Rice and grain mills that buy our packing lines still stack filled sacks by hand.
We want to offer them a palletizing robot arm, complete with its sack gripper.

1. Volume: 300 a year.
2. Sacks: woven, up to 50 kg and 850 × 550 × 200 mm lying flat.
3. Pick-up: sacks wait 1.8 m from the robot's turning axis and 0.8 to 1.2 m above the floor. They lie on 38 mm rollers at 60 mm pitch, level or sloping up to 30°. The rollers are open at the sides and for 150 mm below.
4. A held sack stays held if current or air fails.
5. Load: 210 kg at the tool face, gripper included, with its centre up to 300 mm below the face. The tool face follows ISO 9409-1-160-6-M10, to take grippers that mills already own.
6. Reach: 2,700 mm from the turning axis to the wrist centre.
7. Pallets, 150 mm high, stand on the floor anywhere round the robot. Sack centres lie 1.4 to 2.2 m from its axis, and stacks grow to 1.8 m.
8. Rate: 300 sacks an hour, 16 hours a day, 300 days a year.
9. Its feet fit a 1,550 mm square of concrete floor. Everything together weighs at most 2,500 kg.
10. Our control cabinet stands apart. It has three 14 A and three 8 A servo drives on a 600 V bus, 24 V brake outputs, and reads positions over RS-422. Leads arrive along the floor. Air is at 6 bar.
11. The air is full of fine rice dust.
12. If control fails at rated load and full speed, mechanical stops catch the arm. With power off, every axis holds.

The maker has fabrication, sheet-metal, machining, gear-cutting, coating and assembly shops. It buys castings, forgings, extrusions, mouldings, springs, electronics and catalogue drive parts.

# The design

**What the stack asks of the arm**

The sloping pick-up settles the number of axes. A four-axis palletizer with a parallel linkage is lighter on motors, but it keeps its tool level and cannot meet rollers at 30°. I take six axes in series: A1 turns the column, A2 is the shoulder, A3 the elbow, and A4 to A6 the wrist.

The links are 350 mm out to the shoulder, 1,250 mm to the elbow, and 1,100 mm ahead and 55 mm down to the wrist centre. Stretched, that is 350 + 1,250 + 1,101 = 2,701 mm.

The worst stacking point is the last sack on a 1.8 m stack, 2.2 m out. Its underside passes at about 1.7 m, and the wrist centre is 797 mm above the gripper's underside, so the wrist must rise to 2.5 m. With the base on the floor the shoulder is 750 mm up, and that point is 2,544 mm away. The arm beyond the shoulder has 2,351 mm. Links 193 mm longer would add 400 N m at the shoulder from the payload alone. I raise the robot instead, on a pedestal whose seat is at 843 mm. The same point is then 2,059 mm from the shoulder.

The pedestal is welded from hollow section, with two diagonals in each side. Its seat is faced and drilled after welding, so the base sits flat. Eight M24 bolts and two locating pins hold it.

**Holding the arm up**

With the arm level and the load hanging, the shoulder carries about 10,300 N m. The payload gives 210 × 9.81 × 2.35 = 4,840 N m, and the rest is the arm's estimated own weight. A 26 N m motor through 241:1 at 85% gives 5,330 N m. A motor twice as strong would not suit the 14 A drives, so a counterbalance takes over half.

A rod pulls on a crank pin 190 mm from the shoulder, and its springs sit in a can on trunnions beside the column. With the link level they pull 33 kN on a lever of 178 mm, which is 5.9 kN m. One spring of the same 250 mm outside would need 32 mm wire and 13 working coils. Those are 416 mm long when solid, and the room at full pull is 325 mm. Three nested springs of 24, 19 and 16 mm wire fit. At 1.4 million sacks a year they must be peened and preset.

Weight far out is expensive, so the wrist motors stand behind the elbow. Three motors of about 10 kg moved 1.4 m outward, to the wrist, would ask 400 N m more of A2, which has about 150 N m left. Three nested shafts of 45, 30 and 15 mm carry their motion forward. Belts drive the outer two and a bellows coupling the inner one. Bevel gears and two more belts take A5 to the bend and A6 round it.

**Torque, axis by axis**

Every joint has a bought cycloidal reducer, whose preloaded bearing pair is the joint's main bearing. Its tilting rating has to be confirmed with the supplier.

- **A1:** a 105° slew in 1.9 s at 86°/s needs 2.2 rad/s². With an estimated 3,000 kg m² that is 6,600 N m. The drive gives 4,750 N m continuously and 11,400 N m for seconds.
- **A2:** with its springs it holds an estimated 5,180 N m at the worst angle reaching forward, of 5,330 N m rated. But the pieces as drawn weigh a tenth more than estimated, and a tenth of the arm's own 5,460 N m would pass the rating. The reducer is rated at 7,000 N m.
- **A3:** 210 kg at the stretched tool face is 2,740 N m. Even with the gripper carried on top of the 210 kg, the estimate is 4,850 N m of 4,900 N m rated. A load centre 300 mm further out adds 620 N m, but the 210 kg already include the gripper, whose 90 kg at 1.33 m or more take off at least 1,170 N m. That leaves at most 4,300 N m.
- **A4 to A6:** the load centre lies 230 + 300 mm from the bend axis. Held out level the payload asks 1,090 N m there and the hand's own weight less than 100 N m, against 1,300 N m rated.

Holding the load, the link arm sees only about 4.5 MPa at its waist (5,800 N m on some 1.3 million mm³), so stiffness and castable walls set its size.

**Castings, sheet and gears**

Base and column are ductile iron, because they do not load the shoulder and their weight sits low. Link arm, forearm, wrist body and swing housing are A356-T6 aluminium. All are hollow, and at 300 a year sand moulds with cores suit them. They need about 1.5° of draft and 4 mm of stock on machined faces. Welded arms would need long seams and stress relief before boring.

Covers and guards are laser-cut sheet, bent, rolled or spun. The drive shafts are turned and ground from 42CrMo4. The A1 and A3 pinions are hobbed and case-hardened.

**Turning past a full circle, and stopping**

Pallets all round call for ±185° on A1. A fixed stop would end the turn before 360°, so a lug under the column pushes a block along a rod, up to 94 mm either side of the middle, until it meets a buffer. A2 and A3 have lugs that strike their buffers directly. An overrun brings an estimated 3.4, 2.3 and 0.5 kJ to A1, A2 and A3, without the motor rotors. The buffers take 3.8, 3.8 and 1.2 kJ by crushing, once. Each motor has a brake; that of A2 holds 60 × 241 = 14,500 N m.

**Gripping a woven sack**

Suction cups leak on woven cloth, and side clamps let a soft sack sag. Two jaws of fourteen 14 mm tines swing in between the rollers, with 4 mm on each side. The tips dip 80 mm below the sack. Shut, the jaws leave 666 mm of width and about 280 mm under the raised pressure pad.

A 63 mm cylinder gives 1,870 N on a lever of 84 mm, or 156 N m per jaw. Half the sack and the pad's thrust, 325 N, even at the tine tips asks 72 N m. The valves rest with the jaws shut, and a check valve keeps the air in. That air leaks away in time, so each cylinder also has an end lock: a sprung bolt in its front cap catches the rod when it is fully out, and only the air that opens the jaws draws the bolt back. The jaws don't squeeze the sack, so they always shut that far. The 72 N m ask 72 / 0.084 = 860 N of a lock that holds 1,500 N.

**Cables through a turning column**

The A1 reducer is hollow, with its motor set 170 mm aside, so the cables rise through a tube of 90 mm bore. There they twist 185° over about 545 mm. Those for the arm go on in a conduit along the link arm and cross the elbow in an outside loop. The gripper's hose and valve cable are a separate pack that unplugs at the forearm. A board in the connector box reads the six resolvers and talks RS-422.

**Building and servicing it**

The pedestal is anchored first, then come base, column, shoulder reducer and link arm. The counterbalance is closed in a press. Two M16 jacking screws then hold its piston while the crank pin goes in, and again whenever that pin is drawn. The forearm follows. The wrist is built on the bench and slides in with its shafts. The base guard comes off sideways to reach the A1 stop.

**Check against the brief**

The model still lacks the changes called for below: the eight-sided pedestal frame, the angled plugs on the connector box, A2's higher gearing, the longer conduit loops, and the lugs and buffers on A4 and A6.

- Volume: the chosen processes suit about six a week; the shops' hours are to be worked out.
- Sacks: met; 550 mm goes into 666 mm, 200 mm into about 280 mm, and 850 mm overhangs the tine row by 28 mm at each end.
- Pick-up: 4 mm beside each tine, against which the errors of tines, rollers and arm have still to be added up.
- Sack held on failure: met at rest by the end locks, which need neither current nor air and carry 860 N of 1,500 N. The jolt as the brakes drop has still to be counted.
- Load: motor torque not shown on A2, which needs a higher gearing; the reducers' tilting ratings are to be confirmed. Gripper and sack are about 140 kg.
- Reach: met, 2,701 mm.
- Pallets: met in reach, also at the far top corner. Missed for low sacks 1.4 m out on the pedestal's diagonals, and for those that lie lengthwise behind it. Lengthwise the gripper's end comes to about 700 mm from the axis, crosswise its open tines to about 810 mm. The frame's corners stand at 810 mm, and the leads behind hang out to about 730 mm. Before release the frame must become eight-sided, which at the same 1,150 mm across brings its corners in to 575 / cos 22.5° = 622 mm, and angled plugs on the connector box's ends must keep the leads inside 670 mm, 30 mm clear of the gripper. The anchors' pull has then to be worked out again.
- Rate: about 8.3 s a sack is estimated against 12 s; to be tested. The reducers' life at 4,800 hours a year is to be worked out.
- Feet: met, 1,380 × 1,310 mm of 1,550 mm.
- Mass: met. The estimate is 1,902 kg, and the pieces as drawn add up to about 2,100 kg, of 2,500 kg.
- Cabinet and air: met by three 14 A and three 8 A motors for 600 V, 24 V brakes, an RS-422 board and cylinders sized for 6 bar.
- Dust: the belt rooms are gasketed and most ball bearings sealed; to be tested. Rice dust can also explode: the buyer has yet to name the zone, which motors and valves must suit.
- Stops: missed on A4 and A6, which have none; on the other axes not shown, since the rotors, a motor that still drives and all of A5 are not counted. Their buffers must be sized for that, then tested. Before release A4 and A6 each need a lug between two buffers, whose size has to be worked out; that leaves them less than a full turn, and half a turn is enough to lay a sack any way. Brakes: met, 14,500 N m against 6,340 on A2, 14,450 against 4,300 on A3 and 3,360 against 1,190 at the wrist.

Some weak spots stay open. Reaching backward over the column, A2 holds an estimated 6,340 N m, above its rating and below its 12,790 N m peak, so only for seconds. Holding the hand straight out at full stretch also goes over the rating. A2's new gearing must cover both, with the weights as drawn. Over the full range of A2 the outer and the core spring work within 2% of their limit for two million cycles. At two swings a sack that number passes in about eight months; most swings are smaller, but the springs' life has to be worked out over them, then tested; if it is short, the can must take longer springs. One cheek of the wrist fork carries all of A5's torque, 24 MPa at its peak; the notches have yet to be included. Near the ends of travel the conduit loops at shoulder and wrist bend tighter than endless flexing allows, so they are wearing parts until the loops are lengthened.

design.py (build123d, millimetres) builds the pieces and their assembly, and ends with product, the parts list, where each made piece names the folder of its shop programs. Its other words: bodies: what moves as one, the first standing still; joins: how the copies of a body hold; joints: a tree, each at 0 in the pose drawn; stops: copies that meet at the end of a range; loops: pins that close a linkage; couples: gears, screws, belts and cables; followers: pushed along until they touch; springs: their two ends; order: each copy with the way it comes from, and how far; show: about six seconds of the product at work; stands: false if it is held, hung or bolted down; mounted: what a wall, door or bench holds; pushed: stays until it is moved on; yearly: how many are made in a year; spec: the ratings, loads, sizes and flows of such a product; drives: what moves each axis; tools: tool points with their payload; harnesses: wires and cables with their ends, holds and runs, cut to length. Part 1 of 6:

FILE: design.py
"""Six-axis sack palletizing robot (210 kg, 2,700 mm reach) on a welded pedestal, with a tine gripper."""
import math
from bisect import bisect
from functools import cache
from itertools import accumulate
from typing import NamedTuple

from build123d import *


# Each link has its own frame: x forward or along the link, y to the robot's left, z up.
X, Y, Z = Vector(1, 0, 0), Vector(0, 1, 0), Vector(0, 0, 1)

# ---------------------------------------------------------------- axes
A2_X, A2_Z = 350, 750  # shoulder, from A1 and the base face
LINK = 1250  # shoulder to elbow
FOREARM, A4_Z = 1100, -55  # wrist centre, from the elbow
HAND = 230  # wrist centre to tool face
POSE = {"A1": 2, "A2": -59, "A3": 69, "A4": 0, "A5": 87, "A6": 11}
LIMITS = {"A1": (-185, 185), "A2": (-146, 0), "A3": (-119, 155), "A4": (-350, 350), "A5": (-125, 125), "A6": (-350, 350)}

# ---------------------------------------------------------------- shop sizes
DRAFT = 1.5  # degrees, on sand castings
STOCK = 4  # left on cast faces that are machined
FLAT_CORNER = 25  # left by the face mill
LEAD = 0.8  # lead-in chamfer of bores and shaft ends
PRESS, PLAY = 0.012, 0.04  # on a shaft's diameter
SLIDE, SHRINK, SMALL_SHRINK = 0.02, 0.04, 0.02  # play of a keyed hub; interference of what is fitted warm, and of that on a 15 mm shaft
PILOT_PLAY = 0.2  # of a large spigot in its milled seat; the screws carry the load
BACKLASH = 0.15  # off each gear's teeth
PITCH = {3: 0.5, 4: 0.7, 5: 0.8, 6: 1, 8: 1.25, 10: 1.5, 12: 1.75, 16: 2, 20: 2.5, 24: 3}
CLEAR = {3: 3.4, 4: 4.5, 5: 5.5, 6: 6.6, 8: 9, 10: 11, 12: 13.5, 16: 17.5, 20: 22, 24: 26}
CAP_HEAD = {3: (5.5, 2.5), 4: (7, 3), 5: (8.5, 4), 6: (10, 5), 8: (13, 6), 10: (16, 8), 12: (18, 10), 16: (24, 14)}  # ISO 4762: head, key
WASHER = {6: (6.4, 17, 3), 8: (8.4, 16, 1.6), 12: (13, 24, 2.5), 16: (17, 30, 3), 20: (21, 37, 3)}  # ISO 7089, M6 DIN 7349
SINK = {5: 10, 6: 11, 8: 15, 10: 18, 12: 20, 16: 26, 24: 58}  # counterbores and spot faces; that of M24 takes a 36 mm socket (DIN 974-2)
PORT, PORT_PLUG = (16, 1.5), (10, 2.5)  # oil and grease ports, for DIN 906 taper plugs: their length, and what stands out when they are tight

# ---------------------------------------------------------------- pedestal
PED, PED_H = 1150, 820  # square over the frame; top of the frame
TOP_RAIL, LEG, BRACE = (120, 120, 8), (80, 120, 6), (120, 80, 5)  # hollow sections
LOW_RAIL, SIDE_RAIL, LOW_RAIL_Z = (120, 60, 5), (80, 60, 5), 115
BRACE_GAP = 10  # from the middle of a side to each brace's top
TOP_PLATE, TOP_PLATE_T, TOP_PLATE_HOLE = 1110, 25, 400
SEAT_RING, SEAT_T = (800, 1096), 23  # the robot's seat is faced after welding
FOOT, FOOT_T, FOOT_AT = 220, 20, (580, 545)
ANCHORS, ANCHOR_H = [(60, -30), (-40, 72)], 75  # from the foot's middle
GUSSET, GUSSET_T, GUSSET_Y = (55, 240), 10, 42
BASE_Z = PED_H + SEAT_T

# ---------------------------------------------------------------- base
BASE_R, BASE_T = 505, 40
BASE_WALL_R, BASE_WALL_H, BASE_WALL = 456, 125, 18
BASE_BOLT_R, BASE_BOLT_SPREAD = 480, 7  # four pairs of M24 on the diagonals
BASE_PIN = (20, 50)  # two locating pins between the bolts
BASE_PAD = (290, 522, 62)  # raised pads: width, reach, height
BASE_TUBE_R, BASE_RIB, BASE_FLOOR, BASE_HUB_T = 196, 12, 18, 38
BASE_BACK = -462  # face for the connector box
TUNNEL_W, TUNNEL_H, TUNNEL_Z = 130, 86, 52  # cable way to the box
A1_Z = 205  # the A1 carrier's face
# The trailing stop of A1: a lug under the column drives a block along a rod, against one of two horns of the base
TRAIL_R, TRAIL_Z, TRAIL_WAY, TRAIL_ROD = 290, 190, 94, 40  # the rod's place, the block's travel each way, the rod's diameter
TRAIL_BLOCK, TRAIL_HEAD = (60, 120, 56), (50, 106)  # a long foot, which can't tip; the head that is struck: thickness, top over the rod
HORN_X, HORN_T, HORN_TOP, HORN_WEB, HORN_BUFFER_Z = (235, 325), (65, 40), 270, 22, 246  # a horn's thickness at the rod and at its top
A1_LUG, A1_LUG_Z = (64, 334), 274  # width and reach; its nose is round
# The guard is a cone in three parts. Its two shells come off sideways, with the robot standing, and lay the A1 stop open
GUARD_T, GUARD_R, GUARD_Z, GUARD_L, GUARD_LEAN = 2, 452, 105, 225, 14  # inside at its foot; length and angle of its slope
GUARD_SEAMS, GUARD_SHELL, GUARD_GAP = (155, 187), 164, 0.1  # degrees: the seams over the box, a shell, the gap at each edge
GUARD_SCREWS_AT, GUARD_SCREW_UP = (25, 82, 139), 11  # degrees along a shell; from its foot
GUARD_SEAM, GUARD_SEAM_AT, SEAM_SCREWS = (92, 17, 3), 123, [(12, 10), (70, 10)]  # a strip at each edge; its foot, up the slope
BOX_Y, BOX_W, BOX_Z, BOX_H, BOX_D, BOX_T, BOX_LIP = -25, 454, 16, 196, 135, 3, 24
BOX_BACK = BASE_BACK - BOX_D
PANEL_T, BOX_END_SCREWS = 3, [(2, 80), (-37, -64)]
PANEL = {"data": (-205, 165, 25), "valves": (-40, 62, 16), "air": (70, 78, 16), "bus": (-85, 102, 25), "tool bus": (-226, 114, 25), "zeroing": (-78, 168, 25),
         "spare": (-20, 168, 16), "spare 2": (-12, 113, 16), "spare 3": (-133, 155, 16), "spare air": (-75, 135, 16), "tool power": (-170, 78, 40)}  # y, z, thread
PANEL_EARTH_AT = (150, 60)  # a screw for the cell's bonding conductor
POWER_SOCKET, POWER_SOCKET_AT, POWER_SCREWS = (44, 110), (BASE_BACK - 88, 125), (32, 130)  # size 24 heavy-duty
BOARD, BOARD_AT, BOARD_T, BOARD_SCREWS, STANDOFF = (200, 96), (-25, 153), 1.6, (188, 84), 10
RESOLVER_SOCKETS, DATA_SOCKET, PROBE_SOCKET = [(30 * k - 75, 28) for k in range(6)], (80, -30), (-36, -27)  # on the board
RESOLVER_NETS = ["EXC{}+", "EXC{}-", "SIN{}+", "SIN{}-", "COS{}+", "COS{}-", "HEAT{}", "GND"]
DATA_NETS = ["+24V", "GND", "TX+", "TX-", "RX+", "RX-"]
PROBE_NETS = ["+5V", "GND", "PROBE1", "PROBE2"]  # the zeroing probe reports the two flanks of a notch

# ---------------------------------------------------------------- column
DECK_Z, DECK_R, DECK_T, LID_Z = 330, 440, 16, 394
IRON_WALL = 11
A1_MOTOR_Z, A1_TUBE, A1_TUBE_TOP = 404, (100, 90), 680  # the tube's height gives the cables their length to twist in
A2_Y, A2_WALL_Y, A2_MOTOR_Y = -37, 145, 183  # the motor stands on a pad, so that its shaft ends behind the sun gear
A2_DISH = 220  # the gear pot's floor is cored out under that pad
CHEEK = [(120, 282, (-300, 665), (-330, 400)), (225, 266, (-245, 600), (-290, 360)), (332, 222, (-165, 530), (-205, 265))]  # y, radius, tail, feet
CHEEK_EDGE, CHEEK_WINDOW, CHEEK_RIBS = 24, 330, (410, 500)
CHEEK_WAY, CHEEK_WAY_AT, CHEEK_SLOT = 76, (45, 690), 70  # cable way to the A2 motor; in the inner wall a slot, which gives the servo cable its bend
LIFT_PAD, LIFT_PAD_AT = (76, 70), (105, 175, 946)  # for a lifting eye
TOWER = [(DECK_Z, -648, -285, 135), (470, -644, -289, 131), (672, -591, -295, 126)]  # z, back, front, half width
TOWER_WINDOW, COVER_T, COVER_W, COVER_Z = (170, 385, 610), 2, 250, (345, 647)
CRADLE_Y, CRADLE_IN, CRADLE_X, CRADLE_TOP = -500, -460, (-600, -410), 715
CRADLE_POST, CRADLE_POST_AT = 52, (-604, -172, 433)  # upright boss between tower and yoke
SIDE_WALL_T, SIDE_WALL_TOP, SIDE_WALL_X = 24, 520, (-150, 50)  # the front edge at its top and foot
POCKET, POCKET_L, POCKET_Z = (200, 110, 6), 430, 570
POCKET_PLATE, POCKET_SCREWS, POCKET_SCREW_Z = (12, 450, 608), (-155, -65, 65, 155), 485
POCKET_AT = [(-345, CRADLE_Y), (95, 342)]
STUB_AT, STUB = (-585, 415), (80, 105)  # capped port for a second dress pack
DECK_CLAMP_AT, DECK_CLAMP_TURN = (140, -310, 362), -15

# ---------------------------------------------------------------- counterbalance
CAN_Y, TRUNNION = -300, (-465, 637)
CAN_R, CAN_BORE, CAN_EARS, CAN_EAR_R = 160, 284, (133, 84), 20
CAN_RIDGE, CAN_CREASE = 109, (110, 117)  # the ridges' height at the flat sides, and where they meet the barrel
CAN_BACK, CAN_SEAM, CAN_FRONT, CAN_NOSE, CAN_END = -200, -48, 430, 55, 25
CAN_FLOOR = CAN_FRONT - CAN_END  # the springs' seat
CAN_SIDE = 150  # faces at the trunnion bushes
END_PLATE, END_PLATE_T, END_SCREWS = 286, 6, (180, 170)
CRANK = 190  # the rod's pin, behind A2
PIN_D, PIN_SEAT, PIN_FLANGE, PIN_SCREW_CIRCLE, BUSH = 40, 50, (88, 12), 70, (40, 44, 20)
GUIDE_D, GUIDE_X, ROD_BUSH, WIPER = 68, 145, (40, 44, 40), (50, 7)  # the rod's guide reaches back inside the springs, with a bush at each end
CAP_WAY, JACK_CIRCLE = 130, 200  # the opening in the cap's floor, and its threads for jacking the piston
ROD_D, ROD_THREAD, ROD_THREAD_L, ROD_REACH = 40, 24, 42, 790  # eye to piston
ROD_TAIL, ROD_TIP, ROD_FLATS = 28, 48, (36, 32, 30)  # its ends in piston and eye; spanner flats: across, long, from the eye
EYE_D, EYE_W, EYE_SHANK = 84, 40, 100
PISTON_D, PISTON_T, PILOT_STEP = 250, 20, 8  # each spring has a step of its own as its pilot, on the piston and on the can's floor
SPRINGS = [(250, 24, 9), (190, 19, 12), (144, 16, 14)]  # outside, wire, coils; 75 N/mm together
SPRING_FREE = [825, 800, 620]  # 33 kN, or 5.9 kN m at the shoulder, with the link arm level
VENT_CIRCLE = 196  # the vents open between the outer and the inner spring

# ---------------------------------------------------------------- link arm
LINK_ROWS = [(-120, -250, -75, -150, 150, 3), (0, -335, -62, -203, 203, 3.2), (200, -385, -92, -182, 182, 3.2), (450, -400, -122, -150, 150, 3.2),
             (750, -402, -172, -134, 134, 3.2), (1000, -385, -215, -136, 136, 3.2), (1130, -358, -224, -150, 150, 3.2), (1280, -310, -225, -152, 152, 3.2)]
LINK_WALL = 24
LINK_SPINE = (84, 5)  # raised band along the outer side: width, height
SHOULDER_HUB, SHOULDER_HUB_Y, SHOULDER_WELL = 446, -150, (272, 300)
ELBOW_HUB, ELBOW_HUB_Y, ELBOW_WELL = 346, -305, 260
SCOOP = [(-250, -140), (-120, -175), (-30, -250), (60, -268), (115, -310), (150, -420)]  # open end over the shoulder
HUB_CAP, HUB_CAP_H, HUB_CAP_T, CAP_LEDGE = 286, 152, 2, 70
CAP_SPACER = CAP_LEDGE + HUB_CAP_H - HUB_CAP_T
CLAMP_X, CLAMP_PAD_Y = (200, 1075), -415
CONDUIT, CLAMP_H, CLAMP_SCREWS = 80, 85, 130
LINK_EARTH_AT = (CLAMP_X[1], CLAMP_PAD_Y, -96)  # a bare ear of the upper clamp pad, for the bond wire
LINK_CREASE, LINK_CREASE_AT = (284, 90), (185, -240, 56)  # the ridge where the shoulder's hub runs out into the arm's back: diameter, width

# ---------------------------------------------------------------- hard stops
# An overrun at rated load and speed brings 3.4, 2.3 and 0.5 kJ to A1, A2 and A3. A lug crushes a buffer squarely against a cast horn; the stud carries none of it
MAIN_BUFFER, A3_BUFFER, BUFFER_STUD = (50, 80), (40, 40), (12, 14)  # diameter, length
A2_STOP_AT, A3_STOP_AT = (258, -59), (212, -185)  # where a buffer is struck: radius, y
A2_LUG, LUG_HALF = 28, 8  # degrees: from the link arm to its shoulder lug; from a lug's middle to its two radial faces
A2_LUG_SIZE, A3_LUG_SIZE = (205, 292, -125, -34), (182, 240, -245, -163)  # from and to radius, from and to y
# The horns' outlines, out from the buffer's axis and behind its seat; their levels as y and how far the outer side is drawn in
A2_HORN, A2_HORN_LEVELS = [(-58, 0), (32, 0), (22, 55), (-138, 97)], ((-85, 3), (28, 0), (126, 36))
A3_HORN, A3_HORN_LEVELS = [(-52, 0), (34, 0), (8, 70), (-60, 28)], ((-207, 3), (-112, 0), (-56, 30))
A3_TOE, A3_TOE_LEVELS = [(-46, -48), (26, 6), (-60, 14)], ((-152, 2), (-112, 0), (-58, 30))  # spreads an A3 horn's foot along the rim, beside the lug's way
OVERRUN = 2  # degrees from a software limit to its buffer

# ---------------------------------------------------------------- forearm
A3_Y, A3_MOTOR_Y, A3_MOTOR_ANGLE = -215, 70, 12
ARM_BACK, ARM_NOSE, ARM_WALL = -190, 558, 18
ARM_ROWS = [(ARM_BACK + 3, -76, 68, -272, 162, 6), (-70, -100, 66, -268, 164, 6), (80, -112, 64, -228, 158, 5), (230, -112, 66, -184, 122, 3.4),
            (400, -112, 102, -169, 66, 2.3), (ARM_NOSE - 12, -111, 111, -166, 56, 2)]
NOSE_D, NOSE_T, NOSE_PILOT, NOSE_CIRCLE, NOSE_SCREWS = 264, 32, 200, 240, 12
ARM_WINDOW, ARM_WINDOW_X, ARM_COVER, ARM_COVER_T, ARM_COVER_Y = (80, 340), -116, (120, 384), 3, 80
ARM_BEARING_X, ARM_BELT_X = -51, (-73, -101)  # A4 and A5 belts
BULKHEAD_X, BULKHEAD_T = -58, 27  # the wall that carries the belts' bearings and tensioners
A3_OIL_Y, A3_DRAIN_Z = -78, -256  # both ports open behind the reducer's case
PINION_NECK = (34, 17)  # the hob's run-out between the A3 pinion's teeth and its bearing
HOLDER_H = 55  # hose holders
# The cables cross the elbow outside, in a sleeved loop that passes the link arm where that never comes
ARM_CLAMP_H, ARM_CLAMP_SCREWS = 50, 100
ARM_PAD_AT, ARM_CLAMP_AT = (300, 0, 116), (40, 0, 173)
DRESS_X, DRESS_Y, DRESS_H, DRESS_T = (-48, 105), (-160, 45), 48, 4  # a bracket on that pad ends the loop, and carries the couplings of the tool's dress pack
DRESS_CLAMP_AT, DRESS_PORTS, DRESS_PORT_Z = (33, -132), {"valves": -15, "air": 15}, 28

# ---------------------------------------------------------------- wrist
A4_X, A5_Y, A6_X = -486, 122, 205  # the carriers' faces
ADAPTER_FLANGE, ADAPTER_WALL, ADAPTER_ROOM = 22, 18, 160
WRIST_ROWS = [(-440, -102, 102, -102, 102, 2), (-400, -102, 102, -98, 98, 2.2), (-330, -120, 112, -80, 80, 3), (-230, -130, 150, -74, 74, 6),
              (-160, -130, 158, -76, 76, 8), (0, -130, 158, -82, 82, 8)]
THROAT_X, CHEEK_IN, FAR_CHEEK_Y, FAR_CHEEK_D = -196, -101, 160, 184  # the far cheek takes all of A5's torque, on a section of 35 x 150
BELT_CASE_X, BELT_CASE_R, BELT_CASE_Y, BELT_FLOOR_Y, BELT_RIM = -335, (72, 86), -178, -112, 19
BELT_COVER_T, GASKET_T = 6, 1
WRIST_BELT_Y = (-162, -134)  # A5 and A6 belts
SWING_D, SWING_BACK, SWING_NECK = 226, -97, (188, 100)
JOURNAL_FLANGE, JOURNAL_CIRCLE, JOURNAL_PILOT, JOURNAL_BORE = (122, 7), 104, 90, 66  # it carries the swing outside and the bend sleeve inside, right beside the belts
PLUG_D, PLUG_FLANGE = 90, (146, 10)
FLANGE_D, FLANGE_CIRCLE, FLANGE_PILOT, FLANGE_PIN = 200, 160, 100, 10  # ISO 9409-1-160-6-M10
SHAFTS = {"A4": (45, 36), "A5": (30, 20), "A6": (15, 0)}  # nested: outside, bore
KEYS = {45: (8, 5, 2.5), 30: (8, 5, 2.5), 15: (5, 5, 3), 22: (6, 6, 3.5), 32: (10, 8, 5)}  # DIN 6885: width, height, depth; the hollow 45 takes the key of the 30
KEY_L, KEY_END, KEY_ROOM = {45: 22, 30: 22, 15: 25, 22: 32, 32: 45}, 4, 0.3  # as long as their hubs allow; from a motor's key to its shaft's end
B6002, B6206, B6306, B6008, B6009, B61916 = (15, 32, 9), (30, 62, 16), (30, 72, 19), (40, 68, 15), (45, 75, 16), (80, 110, 16)
HK1516, HK3016, HK4520 = (15, 21, 16), (30, 37, 16), (45, 52, 20)
HK152016 = (15, 20, 16)  # steadies the A6 shaft at half its span; a long mandrel presses it along the A5 shaft's honed bore
BORE_CLIPS = {62: (65, 2.15, 2), 75: (78, 2.65, 2.5)}  # DIN 472: the groove's diameter and width, the ring's thickness
SHAFT_CLIPS = {15: (14.3, 1.1, 1), 30: (28.6, 1.6, 1.5)}  # DIN 471, likewise
COLLAR = 36  # between the two bearings of a short shaft, and the spacer under its pulley
SHIM = (30.1, 42, 2)  # DIN 988, under the bend sleeve's pulley
TIP_CAP, TIP_CAP_CIRCLE, A4_SEAL = (58, 10), 46, (62, 8)
SET_SCREW = (6, 6)  # ISO 4026: thread, length
BELLOWS, BELLOWS_HUB, BELLOWS_SCREW = (66, 66), 22, (-22, -8, 24)  # the A6 motor's coupling: diameter, length; the seat of each hub's clamp screw
BEVEL_MODULE, BEVEL_TEETH, BEVEL_FACE, BEVEL_BACK, BEVEL_HUB, BEVEL_WAY = 2.5, 22, 10, 50, 44, 59.5
BELT_PITCH, BELT_W, PULLEY_TEETH, PULLEY_W = 8, 20, 32, 26  # HTD 8M
PULLEY_R = BELT_PITCH * PULLEY_TEETH / 2 / math.pi - 0.7  # under the belt's cords
BELTS, SPAN, BELT_BACK = {"motor": 560, "A5": 936, "A6": 776}, {"motor": 144, "A5": 332, "A6": 252}, 2.3  # lengths, centres, thickness over the pulley
ROLLER, ROLLER_HUB, ROLLER_THROW = (52, 24), (34, 30), 4  # a tensioner runs on each belt's back, and is set by turning its eccentric hub
ROLLER_ALONG, ROLLER_POST = {"motor": 72, "A5": 152, "A6": 110}, (22, 28)  # from the driving pulley; the spacer under those of the outer belts
BUFFER, BUFFER_AT = (40, 20), 184  # the rim of the A6 reducer meets an A5 buffer squarely, this far from the bend axis
BUFFER_BOSS_AT, BUFFER_ROOM = (-221, 90), 58  # the boss behind its seat, and the recess in which it bulges

# ---------------------------------------------------------------- zeroing gauges
MASTERING = {"A1": 0, "A2": -90, "A3": 90, "A4": 0, "A5": 0, "A6": 0}  # here each cartridge's pin stands over a notch on the next link
GAUGE_REACH, GAUGE_GAP = 19, 1  # from a cartridge's seat to its pin's tip; from the tip to the notch pin, until the probe presses it down
GAUGE_BAR, GAUGE_END, GAUGE_SCREWS = (36, 10), 11, [(0, -10), (0, 10)]  # a holder's section, its overhang, its screws
GAUGE_SPAN = {"A2": 96, "A3": 84, "wrist": 50}  # from a holder's screws across the joint to its cartridge
NOTCH, NOTCH_STUD = (12, 6), (6, 8)  # a notch pin's head and shank

# ---------------------------------------------------------------- gripper (z = 0 is the tool face)
GRIP_PLATE, GRIP_SPIGOT = (380, 580, 16), 5
RAIL, RAIL_L, RAIL_Y, RAIL_SCREWS = 40, 1300, 270, (-160, -60, 60, 160)
HANGER_T = 12
SIDE_PLATE, SIDE_PLATE_SCREWS, SIDE_PLATE_ARCH = (960, 105, 6), (-440, -110, 110, 440), (200, 330, 50)  # arch: from, to, height
SIDE_PLATE_LOBES, SIDE_PLATE_PAIR = (-400, 0, 400), (56, 72)  # a pair of mounting holes in each lobe: apart, below the top
JAW_Y, JAW_Z, JAW_D, JAW_L = RAIL_Y, -230, 25, RAIL_L + 96
JAW_TUBE, JAW_TUBE_L, JOURNAL_PLUG = (50, 4), RAIL_L - 40, 25
JAW_OPEN = 43
TINES, TINE_PITCH, TINE_D = 14, 60, 14  # cold-drawn bar
TINE_ROOT, TINE_OUT, TINE_DROP, TINE_TIP, TINE_BEND, TINE_CHAMFER = 32, 70, 330, 220, 40, 2
TIE_D, TIE_DROP = 10, 130
LEVER, LEVER_T, LEVER_LEAN = 85, 15, 10  # a shut jaw holds 156 N m; a 50 kg sack and the pad ask 48
RAM_X, RAM_Y, RAM_PIN = 120, -129, 16
RAM_BORE, RAM_STROKE, RAM_SIDE, RAM_BODY, RAM_CAP, RAM_ROD = 63, 80, 75, 201, 34, 20  # ISO 15552
RAM_EYE, RAM_SHUT = 32, 334  # rear eye to body; pin to pin, drawn in
RAM_LOCK = (26, 22)  # the end lock's housing on the front cap: diameter, height
E_CLIP = (12, 23, 1.3)  # DIN 6799
PAD_RAM, PAD_STROKE, PAD_PLATE_T, PAD_SCREWS = (112, 48, 236), 200, 12, (44, 32)
PAD, PAD_T, PAD_LIP = (640, 240), 2, (30, 20)
VALVES, VALVES_Y = (50, 130, 50), 200
AIR_INLET, AIR_INLET_AT = (14, 22), (14, 13)  # the valve block's push-in fitting
JAW_BEARING_BOLTS, JAW_GRUB = 99, (30, 6)  # UCFL205; grub screw: height, length


class Reducer(NamedTuple):
    """A cycloidal reducer. z runs from the carrier's face to the input end. Its inside is."""
    flange: float
    body: float
    length: float
    seat: float  # the back of the case's flange
    case_circle: float
    case_screws: int
    hub: float
    hub_circle: float
    screw: int
    bore: float
    pins: int
    sun: float = 0  # pitch radii of the spur stage; a single-stage reducer has none
    planet: float = 0


class Motor(NamedTuple):
    """A servo motor. Its flange lies on z = 0, its shaft points down."""
    side: float
    length: float
    pilot: float
    screws: float
    screw: int
    flange: float
    shaft: float
    shaft_l: float
    sealed: bool = False  # its shaft reaches into oil


class Stage(NamedTuple):
    """The spur stage between an offset motor and its reducer"""
    module: float
    pinion: int
    wheel: int
    width: float
    room: float  # beside the wheel

    @property
    def offset(self):
        return self.module * (self.pinion + self.wheel) / 2


A1_GEAR = Reducer(490, 420, 140, 65, 455, 16, 350, 290, 16, 110, 52, 67, 58)
A2_GEAR = Reducer(440, 370, 150, 65, 405, 16, 310, 230, 16, 50, 64, 20, 75)
A3_GEAR = Reducer(350, 300, 135, 65, 325, 16, 250, 176, 12, HK3016[1], 40, 36, 40)  # solid: its bore only takes the input gear's pilot bearing
WRIST_GEAR = Reducer(215, 170, 75, 30, 192, 12, 140, 120, 8, 58, 120)
A1_STAGE, A3_STAGE = Stage(2.5, 24, 112, 22, 8), Stage(2, 20, 106, 16, 4)
CASE_GAP, SPIGOT = 8, 4  # the carrier stands out of its case, and into a recess of the next link
DOWEL_DEPTH = {A3_GEAR: 18, WRIST_GEAR: 12}  # in the carriers; the M16 screws of A1 and A2 hold their peak torque by friction alone
# ISO 8752: diameter, length, wall. Those of A5 stand out of the cheek, so that a collet can draw them before the swing leaves the fork
SPRING_DOWELS = {"A3 dowel": (12, 45, 2.5), "Wrist dowel": (10, 28, 2), "A5 dowel": (10, 60, 2)}
DOWEL_SLOT, DOWEL_TAPER = 0.12, 2.2  # the fitted slot, in diameters; length of the tapered ends
PULL_THREAD = 6
LARGE_MOTOR = Motor(180, 285, 130, 152, 12, 16, 32, 58, sealed=True)
SMALL_MOTOR = Motor(130, 205, 95, 102, 8, 12, 22, 45)
MOTOR_SEAL, MOTOR_SEAL_Z = (35, 47, 7), -4  # in a main motor's pilot, ahead of its bearing
SOCKET_D, SOCKET_L = 26, 24  # angled M23 sockets on the motors


# ---------------------------------------------------------------- shapes that several pieces use
def section(x, y0, y1, z0, z1, n, mid):
    """A full oval across X (n = 2 an ellipse, 6 nearly square). Both halves lean in from the height mid, for draft."""
    y, half, edges = (y0 + y1) / 2, (y1 - y0) / 2, []
    for high in (z1 - mid, z0 - mid):
        lean = math.tan(math.radians(DRAFT)) * abs(high)
        turns = [k * math.pi / 400 for k in range(401)]
        rise = [abs(math.sin(t)) ** (2 / n) if 0 < k < 400 else 0 for k, t in enumerate(turns)]
        fine = [Vector(x, y + (half - lean * r) * math.copysign(abs(math.cos(t)) ** (2 / n), math.cos(t)), mid + high * r) for t, r in zip(turns, rise)]
        run = [0, *accumulate((b - a).length for a, b in zip(fine, fine[1:]))]
        spots = [(bisect(run, s := run[-1] * k / 12) - 1, s) for k in range(1, 12)]
        points = [fine[0], *(fine[i] + (fine[i + 1] - fine[i]) * ((s - run[i]) / (run[i + 1] - run[i])) for i, s in spots), fine[-1]]
        ways = [Vector(0, -lean, way * high).normalized() * (run[-1] / 12) for way in (1, -1)]
        edges.append(Edge.make_spline(points, ways, parameters=list(range(13)), scale=False))
    return Wire(edges)


def even(rows, count=22):
    """Rows at even steps, on curves that pass through the given ones without overshoot."""
    steps = [math.hypot(b[0] - a[0], max(abs(v - u) for u, v in zip(a[1:5], b[1:5]))) for a, b in zip(rows, rows[1:])]
    rates = [[(v - u) / h for u, v in zip(a, b)] for a, b, h in zip(rows, rows[1:], steps)]
    slopes = [rates[0], *([2 * p * q / (p + q) if p * q > 0 else 0 for p, q in zip(a, b)] for a, b in zip(rates, rates[1:])), rates[-1]]
    out = []
    for i in range(count):
        s, k = i * sum(steps) / (count - 1), 0
        while k < len(steps) - 1 and s > steps[k]:
            s, k = s - steps[k], k + 1
        t, h = s / steps[k], steps[k]
        out.append([(1 + 2 * t) * (1 - t) ** 2 * a + t * (1 - t) ** 2 * h * p + t * t * (3 - 2 * t) * b + t * t * (t - 1) * h * q
                    for a, b, p, q in zip(rows[k], rows[k + 1], slopes[k], slopes[k + 1])])
    return out


def body(rows, mid=0):
    """A smooth solid along X, through rows of (x, y0, y1, z0, z1, n); the mould parts at the height mid."""
    return Solid.make_loft([section(*row, mid) for row in even(rows)])


def polar(r, angle):
    return r * math.cos(math.radians(angle)), r * math.sin(math.radians(angle))


def circle_of(d, count, start=0.5):
    return [polar(d / 2, (k + start) * 360 / count) for k in range(count)]


def corners(w, h):
    return [(-w / 2, -h / 2), (w / 2, -h / 2), (w / 2, h / 2), (-w / 2, h / 2)]


def face(at, out):
    """The plane of a face that looks along out."""
    return Plane(at, x_dir=Z if abs(Vector(out).X) > 0.999 else X - Vector(out) * Vector(out).X, z_dir=out)


def rod(d, a, b, end_d=None, mode=Mode.ADD):
    """A round feature from point a to point b; with end_d it tapers."""
    way = Vector(b) - Vector(a)
    on, length = face(a, way.normalized()), way.length
    add(Solid.make_cone(d / 2, end_d / 2, length, on) if end_d else Solid.make_cylinder(d / 2, length, on), mode=mode)


def disc(d, z0, z1, mode=Mode.ADD):
    rod(d, (0, 0, z0), (0, 0, z1), mode=mode)


def block(x0, x1, y0, y1, z0, z1, mode=Mode.ADD):
    add(Solid.make_box(abs(x1 - x0), abs(y1 - y0), abs(z1 - z0), Plane((min(x0, x1), min(y0, y1), min(z0, z1)))), mode=mode)


def boss(on, d, depth, mode=Mode.ADD):
    """A round cast boss under a face, with draft."""
    rod(d, on.origin, on.origin - on.z_dir * depth, d + 2 * depth * math.tan(math.radians(2 * DRAFT)), mode)


def stack(levels, r, on=Plane.XY, mode=Mode.ADD):
    """A ruled loft through rounded rectangles, given as (height, x0, x1, y0, y1)."""
    sketches = []
    for height, x0, x1, y0, y1 in levels:
        with BuildSketch(on.offset(height)) as level:
            with Locations(((x0 + x1) / 2, (y0 + y1) / 2)):
                RectangleRounded(abs(x1 - x0), abs(y1 - y0), r)
        sketches.append(level.sketch)
    loft(sketches, ruled=True, mode=mode)


def pad(on, w, h, depth, r=12, mode=Mode.ADD):
    """An oblong cast pad under a face, with draft."""
    more = depth * math.tan(math.radians(2 * DRAFT))
    stack([(0, -w / 2, w / 2, -h / 2, h / 2), (-depth, -w / 2 - more, w / 2 + more, -h / 2 - more, h / 2 + more)], r, on, mode)


def outline(points, on=Plane.XY):
    """A sketch through (x, y) or (x, y, corner radius)."""
    with BuildSketch(on) as sketch:
        with BuildLine():
            Polyline([p[:2] for p in points], close=True)
        make_face()
        for x, y, r in (p for p in points if len(p) == 3):
            fillet(sketch.vertices().sort_by_distance((x, y, 0))[0], r)
    return sketch.sketch


def spin(profile, on=Plane.XY, mode=Mode.ADD):
    """Revolves (radius, height) points about a plane's normal."""
    return revolve(outline(profile, Plane(on.origin, on.x_dir, -on.y_dir)), Axis(on.origin, on.z_dir), mode=mode)


def hexagon(flats, z0, z1, mode=Mode.ADD):
    extrude(outline(circle_of(flats / math.cos(math.radians(30)), 6, 0), Plane.XY.offset(z0)), z1 - z0, dir=Z, mode=mode)


def stepped(outside, inside=(), edge=LEAD):
    """The profile of a turned piece from z = 0 up. Each step is (diameter, z at its end); outer corners are chamfered."""
    def side(steps):
        return [(d / 2, z) for (d, end), start in zip(steps, [0, *(z for _, z in steps)]) for z in (start, end)]
    points, profile = side(outside) + side(inside or [(0, outside[-1][1])])[::-1], []
    for before, here, after in zip(points[-1:] + points, points, points[1:] + points[:1]):
        come, go = Vector(here) - Vector(before), Vector(after) - Vector(here)
        if here[0] > 0 and come.cross(go).Z > 0 and min(come.length, go.length) > 2 * edge:
            profile += [tuple(Vector(here) - come.normalized() * edge)[:2], tuple(Vector(here) + go.normalized() * edge)[:2]]
        else:
            profile.append(here)
    return profile


def folded(line, t, on, r=None):
    """The section of a bent sheet whose one face follows the line and whose metal lies to its left. The inside radius is r, or the thickness."""
    points, r = [Vector(p) for p in line], r or t
    ways = [(b - a).normalized() for a, b in zip(points, points[1:])]
    near, far = [], []
    for p, come, go in zip(points, ways[:1] + ways, ways + ways[-1:]):
        q, turn = p + Z.cross(come + go) * (t / (1 + come.dot(go))), come.cross(go).Z
        near.append((p.X, p.Y, *([r + t if turn > 0 else r] if abs(turn) > 1e-6 else [])))
        far.append((q.X, q.Y, *([r if turn > 0 else r + t] if abs(turn) > 1e-6 else [])))
    return outline(near + far[::-1], on)


class Groove(NamedTuple):
    """A groove in a bore, from the plane outward."""
    on: Plane
    d: float
    width: float
    bore: float


class Seat(NamedTuple):
    """A round machined seat sunk into a face. With no depth it only faces the casting."""
    on: Plane
    d: float
    depth: float = 0
    hole: float = 0  # what the casting leaves open in its floor
    lead: bool = False


class Flat(NamedTuple):
    """An oblong machined face."""
    on: Plane
    w: float
    h: float


class Holes(NamedTuple):
    """A pattern of holes in a face: "drill" or "ream" (through, or with " blind"), "tap", "tap through", or flat-bottomed "sink"."""
    on: Plane
    spots: list
    d: float
    depth: float
    kind: str = "drill"
    fine: float = 0  # the pitch of a fine thread

    @property
    def pitch(self):
        return self.fine or PITCH[self.d]

    def places(self, lift=0):
        return [self.on.location * Pos(x, y, lift) for x, y in self.spots]


MIDDLE = [(0, 0)]


def port(on, depth, kind="tap through", spots=MIDDLE):
    return Holes(on, spots, PORT[0], depth, kind, PORT[1])


def machine(features):
    """Cuts seats, grooves, flats and holes into the piece that is being built."""
    cutters = []
    for cut in features:
        if isinstance(cut, Seat):
            r, lead = cut.d / 2, LEAD * cut.lead
            mouth = [(r, -lead), (r + lead, 0)] if lead else []
            cutters.append(spin([(0, -cut.depth), (r, -cut.depth), *mouth, (r + lead, STOCK + 1), (0, STOCK + 1)], cut.on, Mode.PRIVATE))
        elif isinstance(cut, Groove):
            cutters.append(spin([(0, 0), (cut.d / 2, 0), (cut.d / 2, cut.width), (0, cut.width)], cut.on, Mode.PRIVATE))
        elif isinstance(cut, Flat):
            cutters.append(extrude(outline([(x, y, FLAT_CORNER) for x, y in corners(cut.w, cut.h)], cut.on), STOCK + 1, dir=cut.on.z_dir, mode=Mode.PRIVATE))
        else:
            core, bottom = (tap_drill(cut.d, cut.fine) / 2, -cut.depth - 2 * cut.pitch) if cut.kind == "tap" else (0, 0)
            floor = [(core, -cut.depth), (core, bottom), (0, bottom)] if core else [(0, -cut.depth - 0.3 * cut.d * (cut.kind == "drill blind"))]
            hole = spin([(0, 1), (cut.d / 2, 1), (cut.d / 2, -cut.depth), *floor], mode=Mode.PRIVATE)
            cutters += [hole.moved(place) for place in cut.places()]
    add(cutters, mode=Mode.SUBTRACT)


def tap_drill(d, fine=0):
    return round(d - (fine or PITCH[d]) + 0.01, 1)


def keyway(d, z, mode=Mode.SUBTRACT):
    """A round-ended keyway on the +x side of a shaft, or with Mode.ADD the key in it."""
    w, h, deep = KEYS[d]
    with BuildSketch(face((d / 2 - deep, 0, z), X)) as slot:
        SlotOverall(KEY_L[d], w)
    extrude(slot.sketch, h, mode=mode)


def keyed_bore(d, z0, z1, tight=0):
    """A hub's bore, with its keyway toward +x."""
    w, h, deep = KEYS[d]
    disc(d - tight, z0, z1, Mode.SUBTRACT)
    block(0, d / 2 - deep + h + KEY_ROOM, -w / 2, w / 2, z0, z1, Mode.SUBTRACT)


def flank(module, teeth, backlash):
    """(radius, angle from the tooth's middle) along a 20 degree involute, from root to tip."""
    pitch_r, pressure = module * teeth / 2, math.radians(20)
    base_r, root_r = pitch_r * math.cos(pressure), pitch_r - 1.25 * module
    def half(r):
        roll = math.acos(min(base_r / r, 1))
        return math.degrees((math.pi * module / 2 - backlash) / (2 * pitch_r) + math.tan(pressure) - pressure - math.tan(roll) + roll)
    start = max(base_r, root_r)
    radii = [root_r] * (root_r < base_r) + [start + (pitch_r + module - start) * k / 4 for k in range(5)]
    return [(r, half(r)) for r in (radii if teeth < 60 else radii[::2])]


def spur_teeth(module, teeth, z0, z1):
    side = flank(module, teeth, BACKLASH)
    tooth = [(r, -a) for r, a in side] + side[::-1]
    extrude(outline([polar(r, a + k * 360 / teeth) for k in range(teeth) for r, a in tooth], Plane.XY.offset(z0)), z1 - z0, dir=Z)


def hollow_section(size, on, length):
    """A length of rectangular tube, centred on a plane."""
    w, h, wall = size
    with BuildSketch(on) as tube:
        RectangleRounded(w, h, 2 * wall)
        RectangleRounded(w - 2 * wall, h - 2 * wall, wall, mode=Mode.SUBTRACT)
    extrude(tube.sketch, length / 2, both=True)


def hub_spots(gear):
    """A carrier's screws stand in three groups, at its posts."""
    return [polar(gear.hub_circle / 2, post + step) for post in (60, 180, 300) for step in (-33, -11, 11, 33)]


def hub_dowels(gear, on, depth):
    """Reamed holes for the three dowels that share a carrier's torque with its screws"""
    return Holes(on, circle_of(gear.hub - 24, 3, 0.5 if gear.sun else 0), 12 if gear.sun else 10, depth, "ream")


def case_seat(gear, on, depth, hole):
    """Face, pilot bore and tapped holes for a reducer's case."""
    return [Seat(on, gear.flange + 16, hole=gear.body - 2 * STOCK), Seat(on, gear.body, depth, hole, True),
            Holes(on, circle_of(gear.case_circle, gear.case_screws), gear.screw, gear.screw + 13, "tap")]


def hub_seat(gear, on, rim, hole, grip, washers=False):
    """Face, recess and spot-faced holes for a reducer's carrier, whose face lies on the plane."""
    back = face(on.origin - on.z_dir * (grip + 3), -on.z_dir)
    return [Seat(on.offset(SPIGOT), rim, hole=gear.hub - 2 * STOCK), Seat(on.offset(SPIGOT), gear.hub, SPIGOT, hole, True),
            Holes(on, hub_spots(gear), gear.screw + 2.5, grip + 4), Holes(back, hub_spots(gear), WASHER[gear.screw][1] + 2 if washers else SINK[gear.screw], 3, "sink")]


def motor_seat(motor, on, hole, depth=6):
    return [Seat(on, motor.pilot, depth, hole, True), Holes(on, corners(motor.screws, motor.screws), motor.screw, 2 * motor.screw - 1, "tap")]


def rim_gauge(centre, toward, out, rim):
    """The pad for a gauge holder, which reaches along the axis toward the next link's rim of that radius."""
    return Holes(Plane(Vector(centre) + Vector(out) * (rim + NOTCH[1] + GAUGE_GAP + GAUGE_REACH - GAUGE_BAR[1]), toward, out), GAUGE_SCREWS, 6, 12, "tap")


def gauge_pad(holes, depth):
    pad(holes.on, 2 * GAUGE_END + 2, GAUGE_BAR[0] + 2, depth, 5)


def notch_hole(spot, along, out):
    """The seat of a notch pin, whose vee runs along that way."""
    return Holes(Plane(spot, along, out), MIDDLE, NOTCH_STUD[0], NOTCH_STUD[1] + 2, "ream blind")


def stop_seat(centre, radius, angle, way, buffer):
    """The thread in a horn's face. A lug that turns this way stands at that angle at its software limit."""
    out = X.rotate(Axis.Y, -angle - way * (LUG_HALF + OVERRUN))
    ahead = out.cross(Y) * way
    return Holes(Plane(Vector(centre) + out * radius + ahead * buffer[1], out, -ahead), MIDDLE, BUFFER_STUD[0], BUFFER_STUD[1] + 4, "tap")


def horns(stops, shape, heights, seat, gear):
    """Buttresses on the rim of a reducer's seat, which reach over its case."""
    with BuildPart() as pair:
        for holes in stops:
            sections = []
            for y, less in heights:
                spots = [holes.on.from_local_coords((out - less * (out > 0), 0, -behind)) for out, behind in shape]
                sections.append(outline([(spot.X, spot.Z, 5) for spot in spots], Plane.XZ.offset(-y)))
            loft(sections, ruled=True)
        rod(gear.flange + 24, seat.offset(STOCK - 1).origin, seat.offset(200).origin, mode=Mode.SUBTRACT)
    return pair.part


def stop_lug(x, angle, size):
    """A lug of the link arm, with radial faces."""
    near, far, y0, y1 = size
    spots = [Vector(x, 0) + Vector(polar(r, angle + s * LUG_HALF)) for r, s in ((near, -1), (far, -1), (far, 1), (near, 1))]
    extrude(outline([(spot.X, spot.Y, 6) for spot in spots], Plane.XZ.offset(-y0)), y1 - y0, dir=Y)


def roller_at(name):
    """Where a tensioner's roller stands when its belt is taut, from the driving pulley; and the angles at which the belt dips to it."""
    r, reach, along = PULLEY_R + 0.7, PULLEY_R + BELT_BACK + ROLLER[0] / 2, (ROLLER_ALONG[name], SPAN[name] - ROLLER_ALONG[name])
    def dips(off):
        return [math.asin(reach / math.hypot(a, off)) - math.atan2(off, a) for a in along]
    def length(off):
        return SPAN[name] + 2 * math.pi * r + sum(math.sqrt(a * a + off * off - reach * reach) + reach * dip for a, dip in zip(along, dips(off)))
    off = min((k / 10 for k in range(600)), key=lambda off: abs(length(off) - BELTS[name]))
    return Vector(along[0], off), [math.degrees(dip) for dip in dips(off)]


# ---------------------------------------------------------------- base
BASE_BOLTS = Holes(face((0, 0, BASE_T + 2), Z), [polar(BASE_BOLT_R, a + s * BASE_BOLT_SPREAD) for a in (45, 135, 225, 315) for s in (-1, 1)], CLEAR[24], BASE_T + 2 + STOCK)
BOX_SCREWS = Holes(face((BASE_BACK, 0, TUNNEL_Z + 6), -X), corners(44, TUNNEL_W + 50), 8, 16, "tap")
GUARD_FOOT = Plane((GUARD_R, 0, GUARD_Z), Z.rotate(Axis.Y, -GUARD_LEAN), Y)  # x runs up the guard's slope, y out through its sheet
SHELL_STARTS = (GUARD_SEAMS[1], GUARD_SEAMS[1] + GUARD_SHELL)
SHELL_SCREWS = [face(GUARD_FOOT.from_local_coords((GUARD_SCREW_UP, 0)).rotate(Axis.Z, a), GUARD_FOOT.y_dir.rotate(Axis.Z, a)) for a in GUARD_SCREWS_AT]

GUARD_SCREWS = [Holes(Plane(Rot(0, 0, start) * on.location), MIDDLE, 6, BASE_WALL, "tap through") for start in SHELL_STARTS for on in SHELL_SCREWS]
BASE_DRAINS = Holes(face((0, 0, BASE_FLOOR), Z), circle_of(720, 4, 0.25), CLEAR[8], BASE_FLOOR)  # also hold the casting for milling
BOX_FACE = Flat(face((BASE_BACK, 0, TUNNEL_Z), -X), 150, 470)
A1_DRAIN = port(face((110, 0, A1_Z - 38), -Z), 39)
BASE_PINS = Holes(face((0, 0, 0), -Z), circle_of(2 * BASE_BOLT_R, 2, 0.25), BASE_PIN[0], BASE_T + 2, "ream")
HORN_Y, TRAIL_FLOOR = TRAIL_WAY + TRAIL_HEAD[0] / 2 + MAIN_BUFFER[1], TRAIL_Z - TRAIL_BLOCK[2] / 2 - 0.3  # the web under the block keeps it upright
TRAIL_ROD_L = 2 * (HORN_Y + HORN_T[0])
HORN_BORES = [Holes(face((TRAIL_R, s * (TRAIL_ROD_L / 2 + 2), TRAIL_Z), Y * s), MIDDLE, TRAIL_ROD, HORN_T[0] + 4, "ream") for s in (1, -1)]
HORN_SCREW = Holes(face((HORN_X[1] + 2, HORN_Y + HORN_T[0] / 2, TRAIL_Z), X), MIDDLE, 8, HORN_X[1] - TRAIL_R - 14, "tap through")
A1_STOPS = [Holes(face((TRAIL_R, s * HORN_Y, HORN_BUFFER_Z), -Y * s), MIDDLE, BUFFER_STUD[0], BUFFER_STUD[1] + 4, "tap") for s in (1, -1)]
A1_NOTCH = notch_hole((*polar(350, -38), HORN_TOP), polar(1, -38), Z)
BASE_CUTS = [Seat(face((0, 0, 0), -Z), 2 * BASE_PAD[1] + 60, hole=2 * (BASE_WALL_R - 50)),
             *hub_seat(A1_GEAR, face((0, 0, A1_Z), Z), 2 * BASE_TUBE_R + 10, A1_TUBE[0], 35),
             Seat(face((0, 0, A1_Z), Z), A1_TUBE[0] + 20, 12, A1_TUBE[0], True),
             BASE_BOLTS._replace(on=face((0, 0, GUARD_Z + 6), Z), d=SINK[24], depth=GUARD_Z - BASE_T + 8), BASE_BOLTS,
             BOX_FACE, A1_DRAIN]


@cache
def base_outside():
    inner, top = BASE_WALL_R - BASE_WALL - 4, A1_Z + SPIGOT + STOCK
    seat, lean = GUARD_R - 0.4, (BASE_WALL_H - GUARD_Z) * math.tan(math.radians(GUARD_LEAN))
    with BuildPart() as base:
        spin([(0, -STOCK), (BASE_R + 1, -STOCK), (BASE_R, BASE_T, 6), (BASE_WALL_R, BASE_T + 1, 6), (BASE_WALL_R - 2, GUARD_Z), (seat, GUARD_Z),
              (seat - lean, BASE_WALL_H), (inner + 2, BASE_WALL_H), (inner - 1, BASE_FLOOR, 10), (BASE_TUBE_R + 10, BASE_FLOOR, 20), (BASE_TUBE_R, top), (A1_GEAR.hub / 2 - STOCK, top),
              (A1_GEAR.hub / 2 - STOCK - 1, A1_Z + STOCK), (0, A1_Z + STOCK)])
        for angle in (0, 90, 270):
            w, reach, high = BASE_PAD
            stack([(-STOCK, inner - 15, reach, -w / 2, w / 2), (BASE_T + 3, inner - 13, reach - 2, 2 - w / 2, w / 2 - 2), (high, inner - 12, reach - 6, 45 - w / 2, w / 2 - 45)], 20, Plane.XY.rotated((0, 0, angle)))
        for angle in (0, 45, 90, 135, 225, 270, 315):  # ribs
            stack([(10, BASE_TUBE_R - 6, inner + 8, -BASE_RIB / 2 - 2, BASE_RIB / 2 + 2), (GUARD_Z - 5, BASE_TUBE_R - 4, inner + 8, -BASE_RIB / 2, BASE_RIB / 2)], 3, Plane.XY.rotated((0, 0, angle)))
        stack([(z, TRAIL_R - HORN_WEB / 2 - more, TRAIL_R + HORN_WEB / 2 + more, -HORN_Y - 20, HORN_Y + 20) for z, more in ((10, 4), (TRAIL_FLOOR + STOCK, 0))], 4)
        for s in (1, -1):
            stack([(z, HORN_X[0] - more, HORN_X[1] + more, s * (HORN_Y - 2 - more), s * (HORN_Y + thick)) for z, more, thick in
                   ((10, 5, HORN_T[0] + 4), (TRAIL_Z + 26, 1, HORN_T[0]), (HORN_TOP, 0, HORN_T[1]))], 10)
        stack([(6, -BASE_R, -BASE_TUBE_R + 30, -TUNNEL_W / 2 - 16, TUNNEL_W / 2 + 16), (TUNNEL_H + 12, -BASE_R, -BASE_TUBE_R + 30, -TUNNEL_W / 2 - 12, TUNNEL_W / 2 + 12)], 6)
        stack([(-STOCK, -BASE_R, -inner + 20, -TUNNEL_W, TUNNEL_W), (GUARD_Z - 3, -BASE_R, -inner + 17, 4 - TUNNEL_W, TUNNEL_W - 4)], 10)
        split(bisect_by=Plane((BASE_BACK - STOCK, 0, 0), z_dir=(1, 0, -0.02)))
    return base.part


@cache
def base_room():
    """The hollow under the middle, the cable tunnel, and a pocket under each pad."""
    with BuildPart() as room:
        rim, way = BASE_WALL_R - BASE_WALL - 24, A1_TUBE[0] / 2 + 3
        spin([(0, -40), (rim - 3, -40), (rim, -STOCK), (rim - 4, 6), (BASE_TUBE_R - 8, 6, 8), (BASE_TUBE_R - 20, A1_Z - BASE_HUB_T, 10), (way + 2, A1_Z - BASE_HUB_T, 12), (way - 3, A1_Z + 50), (0, A1_Z + 50)])
        stack([(-STOCK, BASE_BACK - 60, -120, -TUNNEL_W / 2 - 3, TUNNEL_W / 2 + 3), (TUNNEL_H, BASE_BACK - 55, -120, -TUNNEL_W / 2, TUNNEL_W / 2)], 6)
        for angle in (0, 90, 270):
            reach = BASE_PAD[1] - 26
            stack([(-40, rim - 60, reach - 3, -87, 87), (-STOCK, rim - 60, reach, -90, 90), (5, BASE_WALL_R - 20, reach - 1, -89, 89), (BASE_T, BASE_WALL_R - 16, reach - 4, -80, 80)], 12, Plane.XY.rotated((0, 0, angle)))
    return room.part


def make_base():
    with BuildPart() as base:
        add(base_outside())
        add(base_room(), mode=Mode.SUBTRACT)
        block(HORN_X[0] - 10, HORN_X[1] + 10, -HORN_Y, HORN_Y, TRAIL_FLOOR, HORN_TOP, Mode.SUBTRACT)
        machine(BASE_CUTS + GUARD_SCREWS + HORN_BORES + A1_STOPS + [BOX_SCREWS, BASE_DRAINS, BASE_PINS, HORN_SCREW, A1_NOTCH])
    return base.part


# ---------------------------------------------------------------- column
def shoulder(y):
    return Vector(A2_X, y, A2_Z)


def tower_back(z):
    """The plane of the tower's back at a height."""
    (z0, x0, *_), (z1, x1, *_) = TOWER[:2] if z < TOWER[1][0] else TOWER[1:]
    return Plane((x0 + (x1 - x0) * (z - z0) / (z1 - z0), 0, z), x_dir=Y, z_dir=(z0 - z1, 0, x1 - x0))


A1_SEAT, A1_ROOF = face((0, 0, A1_Z + A1_GEAR.seat), -Z), A1_Z + A1_GEAR.length + A1_STAGE.width + A1_STAGE.room
A2_SEAT, A2_FLOOR = face(shoulder(A2_Y + A2_GEAR.seat), -Y), A2_Y + A2_GEAR.length + 4
A1_MOTOR, A2_MOTOR = face((-A1_STAGE.offset, 0, A1_MOTOR_Z), Z), face(shoulder(A2_MOTOR_Y), Y)
A2_STOPS = [stop_seat(shoulder(A2_STOP_AT[1]), A2_STOP_AT[0], A2_LUG - limit, way, MAIN_BUFFER) for limit, way in zip(LIMITS["A2"], (1, -1))]
A2_PLUGS = port(face(shoulder(A2_WALL_Y + STOCK), Y), A2_WALL_Y - A2_FLOOR + 2 * STOCK, spots=[(0, -135), (0, 135)])
A1_FILL = port(face((-40, -165, LID_Z), Z), LID_Z - A1_ROOF + STOCK)
PIN_FACES = [face((TRUNNION[0], 140, TRUNNION[1]), Y), face((TRUNNION[0], CRADLE_Y + PIN_FLANGE[1] + 1, TRUNNION[1]), -Y)]
PIN_BORE = Holes(PIN_FACES[0], MIDDLE, PIN_SEAT, PIN_FACES[0].origin.Y - CRADLE_Y, "ream")  # in line through all three walls
PIN_SCREWS = [Holes(on, circle_of(PIN_SCREW_CIRCLE, 4), 6, 13, "tap") for on in PIN_FACES]
POCKET_HOLES = [Holes(face((x, y, POCKET_SCREW_Z), Y * math.copysign(1, y)), [(s, 0) for s in POCKET_SCREWS], 16, 48, "tap through") for x, y in POCKET_AT]
DECK_CLAMP = Holes(Plane(DECK_CLAMP_AT, x_dir=polar(1, DECK_CLAMP_TURN), z_dir=Z), [(0, -CLAMP_SCREWS / 2), (0, CLAMP_SCREWS / 2)], 8, 16, "tap")
DECK_DRAINS = Holes(face((0, 0, DECK_Z + DECK_T), Z), [(400, -55), (0, 405), (-500, -220), (-100, -420), (260, -310), (-340, -160)], CLEAR[8], DECK_T)  # also hold the casting for milling
STUB_HOLE = Holes(face((STUB_AT[0], 140, STUB_AT[1]), Y), MIDDLE, 20, 26, "tap through")
COVER_SCREWS = [Holes(tower_back(z), [(-102, 0), (102, 0)], 6, 16, "tap through") for z in (COVER_Z[0] + 25, COVER_Z[1] - 22)]
A1_GAUGE = Holes(A1_NOTCH.on.offset(DECK_Z + DECK_T - HORN_TOP), MIDDLE, 10, DECK_T + 1, "tap through")
A2_GAUGE_ANGLE = -50  # below the front horn
A2_GAUGE = rim_gauge(shoulder(50), -Y, X.rotate(Axis.Y, -A2_GAUGE_ANGLE), SHOULDER_HUB / 2)
LIFT_THREAD = Holes(face(LIFT_PAD_AT, Z), MIDDLE, 16, 24, "tap")
TUBE_FACE = Seat(face((0, 0, A1_MOTOR_Z), Z), 120, hole=A1_TUBE[0] - 2 * STOCK)
COLUMN_CUTS = [*case_seat(A1_GEAR, A1_SEAT, A1_ROOF - A1_SEAT.origin.Z, A1_TUBE[0] - 2 * STOCK),
               Flat(A1_MOTOR, 196, 196), *motor_seat(LARGE_MOTOR, A1_MOTOR, 72), TUBE_FACE,
               Seat(face((0, 0, A1_MOTOR_Z), Z), A1_TUBE[0], A1_MOTOR_Z - A1_ROOF + 1, A1_TUBE[0], True), A1_FILL, Flat(DECK_CLAMP.on, 70, 180), DECK_CLAMP,
               *case_seat(A2_GEAR, A2_SEAT, A2_FLOOR - A2_SEAT.origin.Y, A2_DISH - 10),
               Flat(A2_MOTOR, 196, 196), *motor_seat(LARGE_MOTOR, A2_MOTOR, LARGE_MOTOR.pilot - 2 * STOCK), A2_PLUGS,
               Flat(face((TRUNNION[0], CRADLE_Y, 582), -Y), 176, 290), *[Flat(holes.on, 390, 70) for holes in POCKET_HOLES], *POCKET_HOLES,
               Seat(PIN_FACES[0], 110), Seat(PIN_FACES[1].offset(PIN_FLANGE[1] + 1), PIN_FLANGE[0] + 2, PIN_FLANGE[1] + 1), *PIN_SCREWS,
               Seat(STUB_HOLE.on, 100), STUB_HOLE]


def cheek(inset, floor):
    """The housing that carries the shoulder: a barrel round A2 that sweeps back and down to the tower."""
    def tangent(point, r, way):
        to = Vector(point) - Vector(A2_X, A2_Z)
        return Vector(A2_X, A2_Z) + Vector(polar(r, math.degrees(math.atan2(to.Y, to.X) + way * math.acos(r / to.length))))
    with BuildPart() as shell:
        for (y, r, tail, feet), side in zip(CHEEK, (1, 0, -1)):
            r, tail, back, front = r - inset, (tail[0] + inset, tail[1] - inset), (feet[0] + inset, floor), (feet[1] - inset, floor)
            lean = Plane((0, y + side * inset, 0), X, (0, -1, side * math.tan(math.radians(1))))
            with BuildSketch(Plane(lean.origin - Y * (lean.y_dir.Y * 480), X, lean.z_dir)) as level:
                with BuildLine():
                    Polyline(tangent(tail, r, -1), tail, back, front, tangent(front, r, 1))
                    ThreePointArc(tangent(front, r, 1), (A2_X + r, A2_Z), tangent(tail, r, -1))
                make_face()
                fillet(level.vertices().sort_by_distance((*tail, 0))[0], 90 - inset)
        loft()
        ends = [f for f in shell.faces() if f.geom_type == GeomType.PLANE and abs(f.normal_at().Y) > 0.9]
        fillet([e for f in ends for e in f.edges() if e.center().Z > floor + 5], CHEEK_EDGE - inset)
    return shell.part


def deck(mode=Mode.ADD):
    rim = A1_GEAR.flange / 2 + 2
    spin([(0, A1_SEAT.origin.Z - STOCK), (rim, A1_SEAT.origin.Z - STOCK), (rim + 2, DECK_Z, 8), (DECK_R, DECK_Z), (DECK_R - 1, DECK_Z + DECK_T, 5),
          (rim - 10, DECK_Z + DECK_T, 20), (rim - 18, LID_Z, 14), (0, LID_Z)], mode=mode)


def column_bosses(mode):
    """What stays solid inside the column's walls."""
    spin([(0, STOCK), (A2_GEAR.flange / 2 + 4, STOCK), (A2_GEAR.flange / 2 + 4, -108, 8), (165, A2_SEAT.origin.Y - A2_WALL_Y + 2), (152, A2_SEAT.origin.Y - A2_WALL_Y - STOCK),
          (0, A2_SEAT.origin.Y - A2_WALL_Y - STOCK)], A2_SEAT, mode)
    pad(A2_MOTOR.offset(STOCK), 184, 184, A2_MOTOR_Y - A2_WALL_Y + STOCK, mode=mode)
    pad(POCKET_HOLES[1].on.offset(STOCK), 360, 46, 40, mode=mode)
    pad(LIFT_THREAD.on, *LIFT_PAD, 50, mode=mode)
    rod(92, PIN_FACES[0].origin + Y * STOCK, PIN_FACES[0].origin - Y * 36, mode=mode)
    rod(92, (TRUNNION[0], -140, TRUNNION[1]), (TRUNNION[0], -95, TRUNNION[1]), mode=mode)
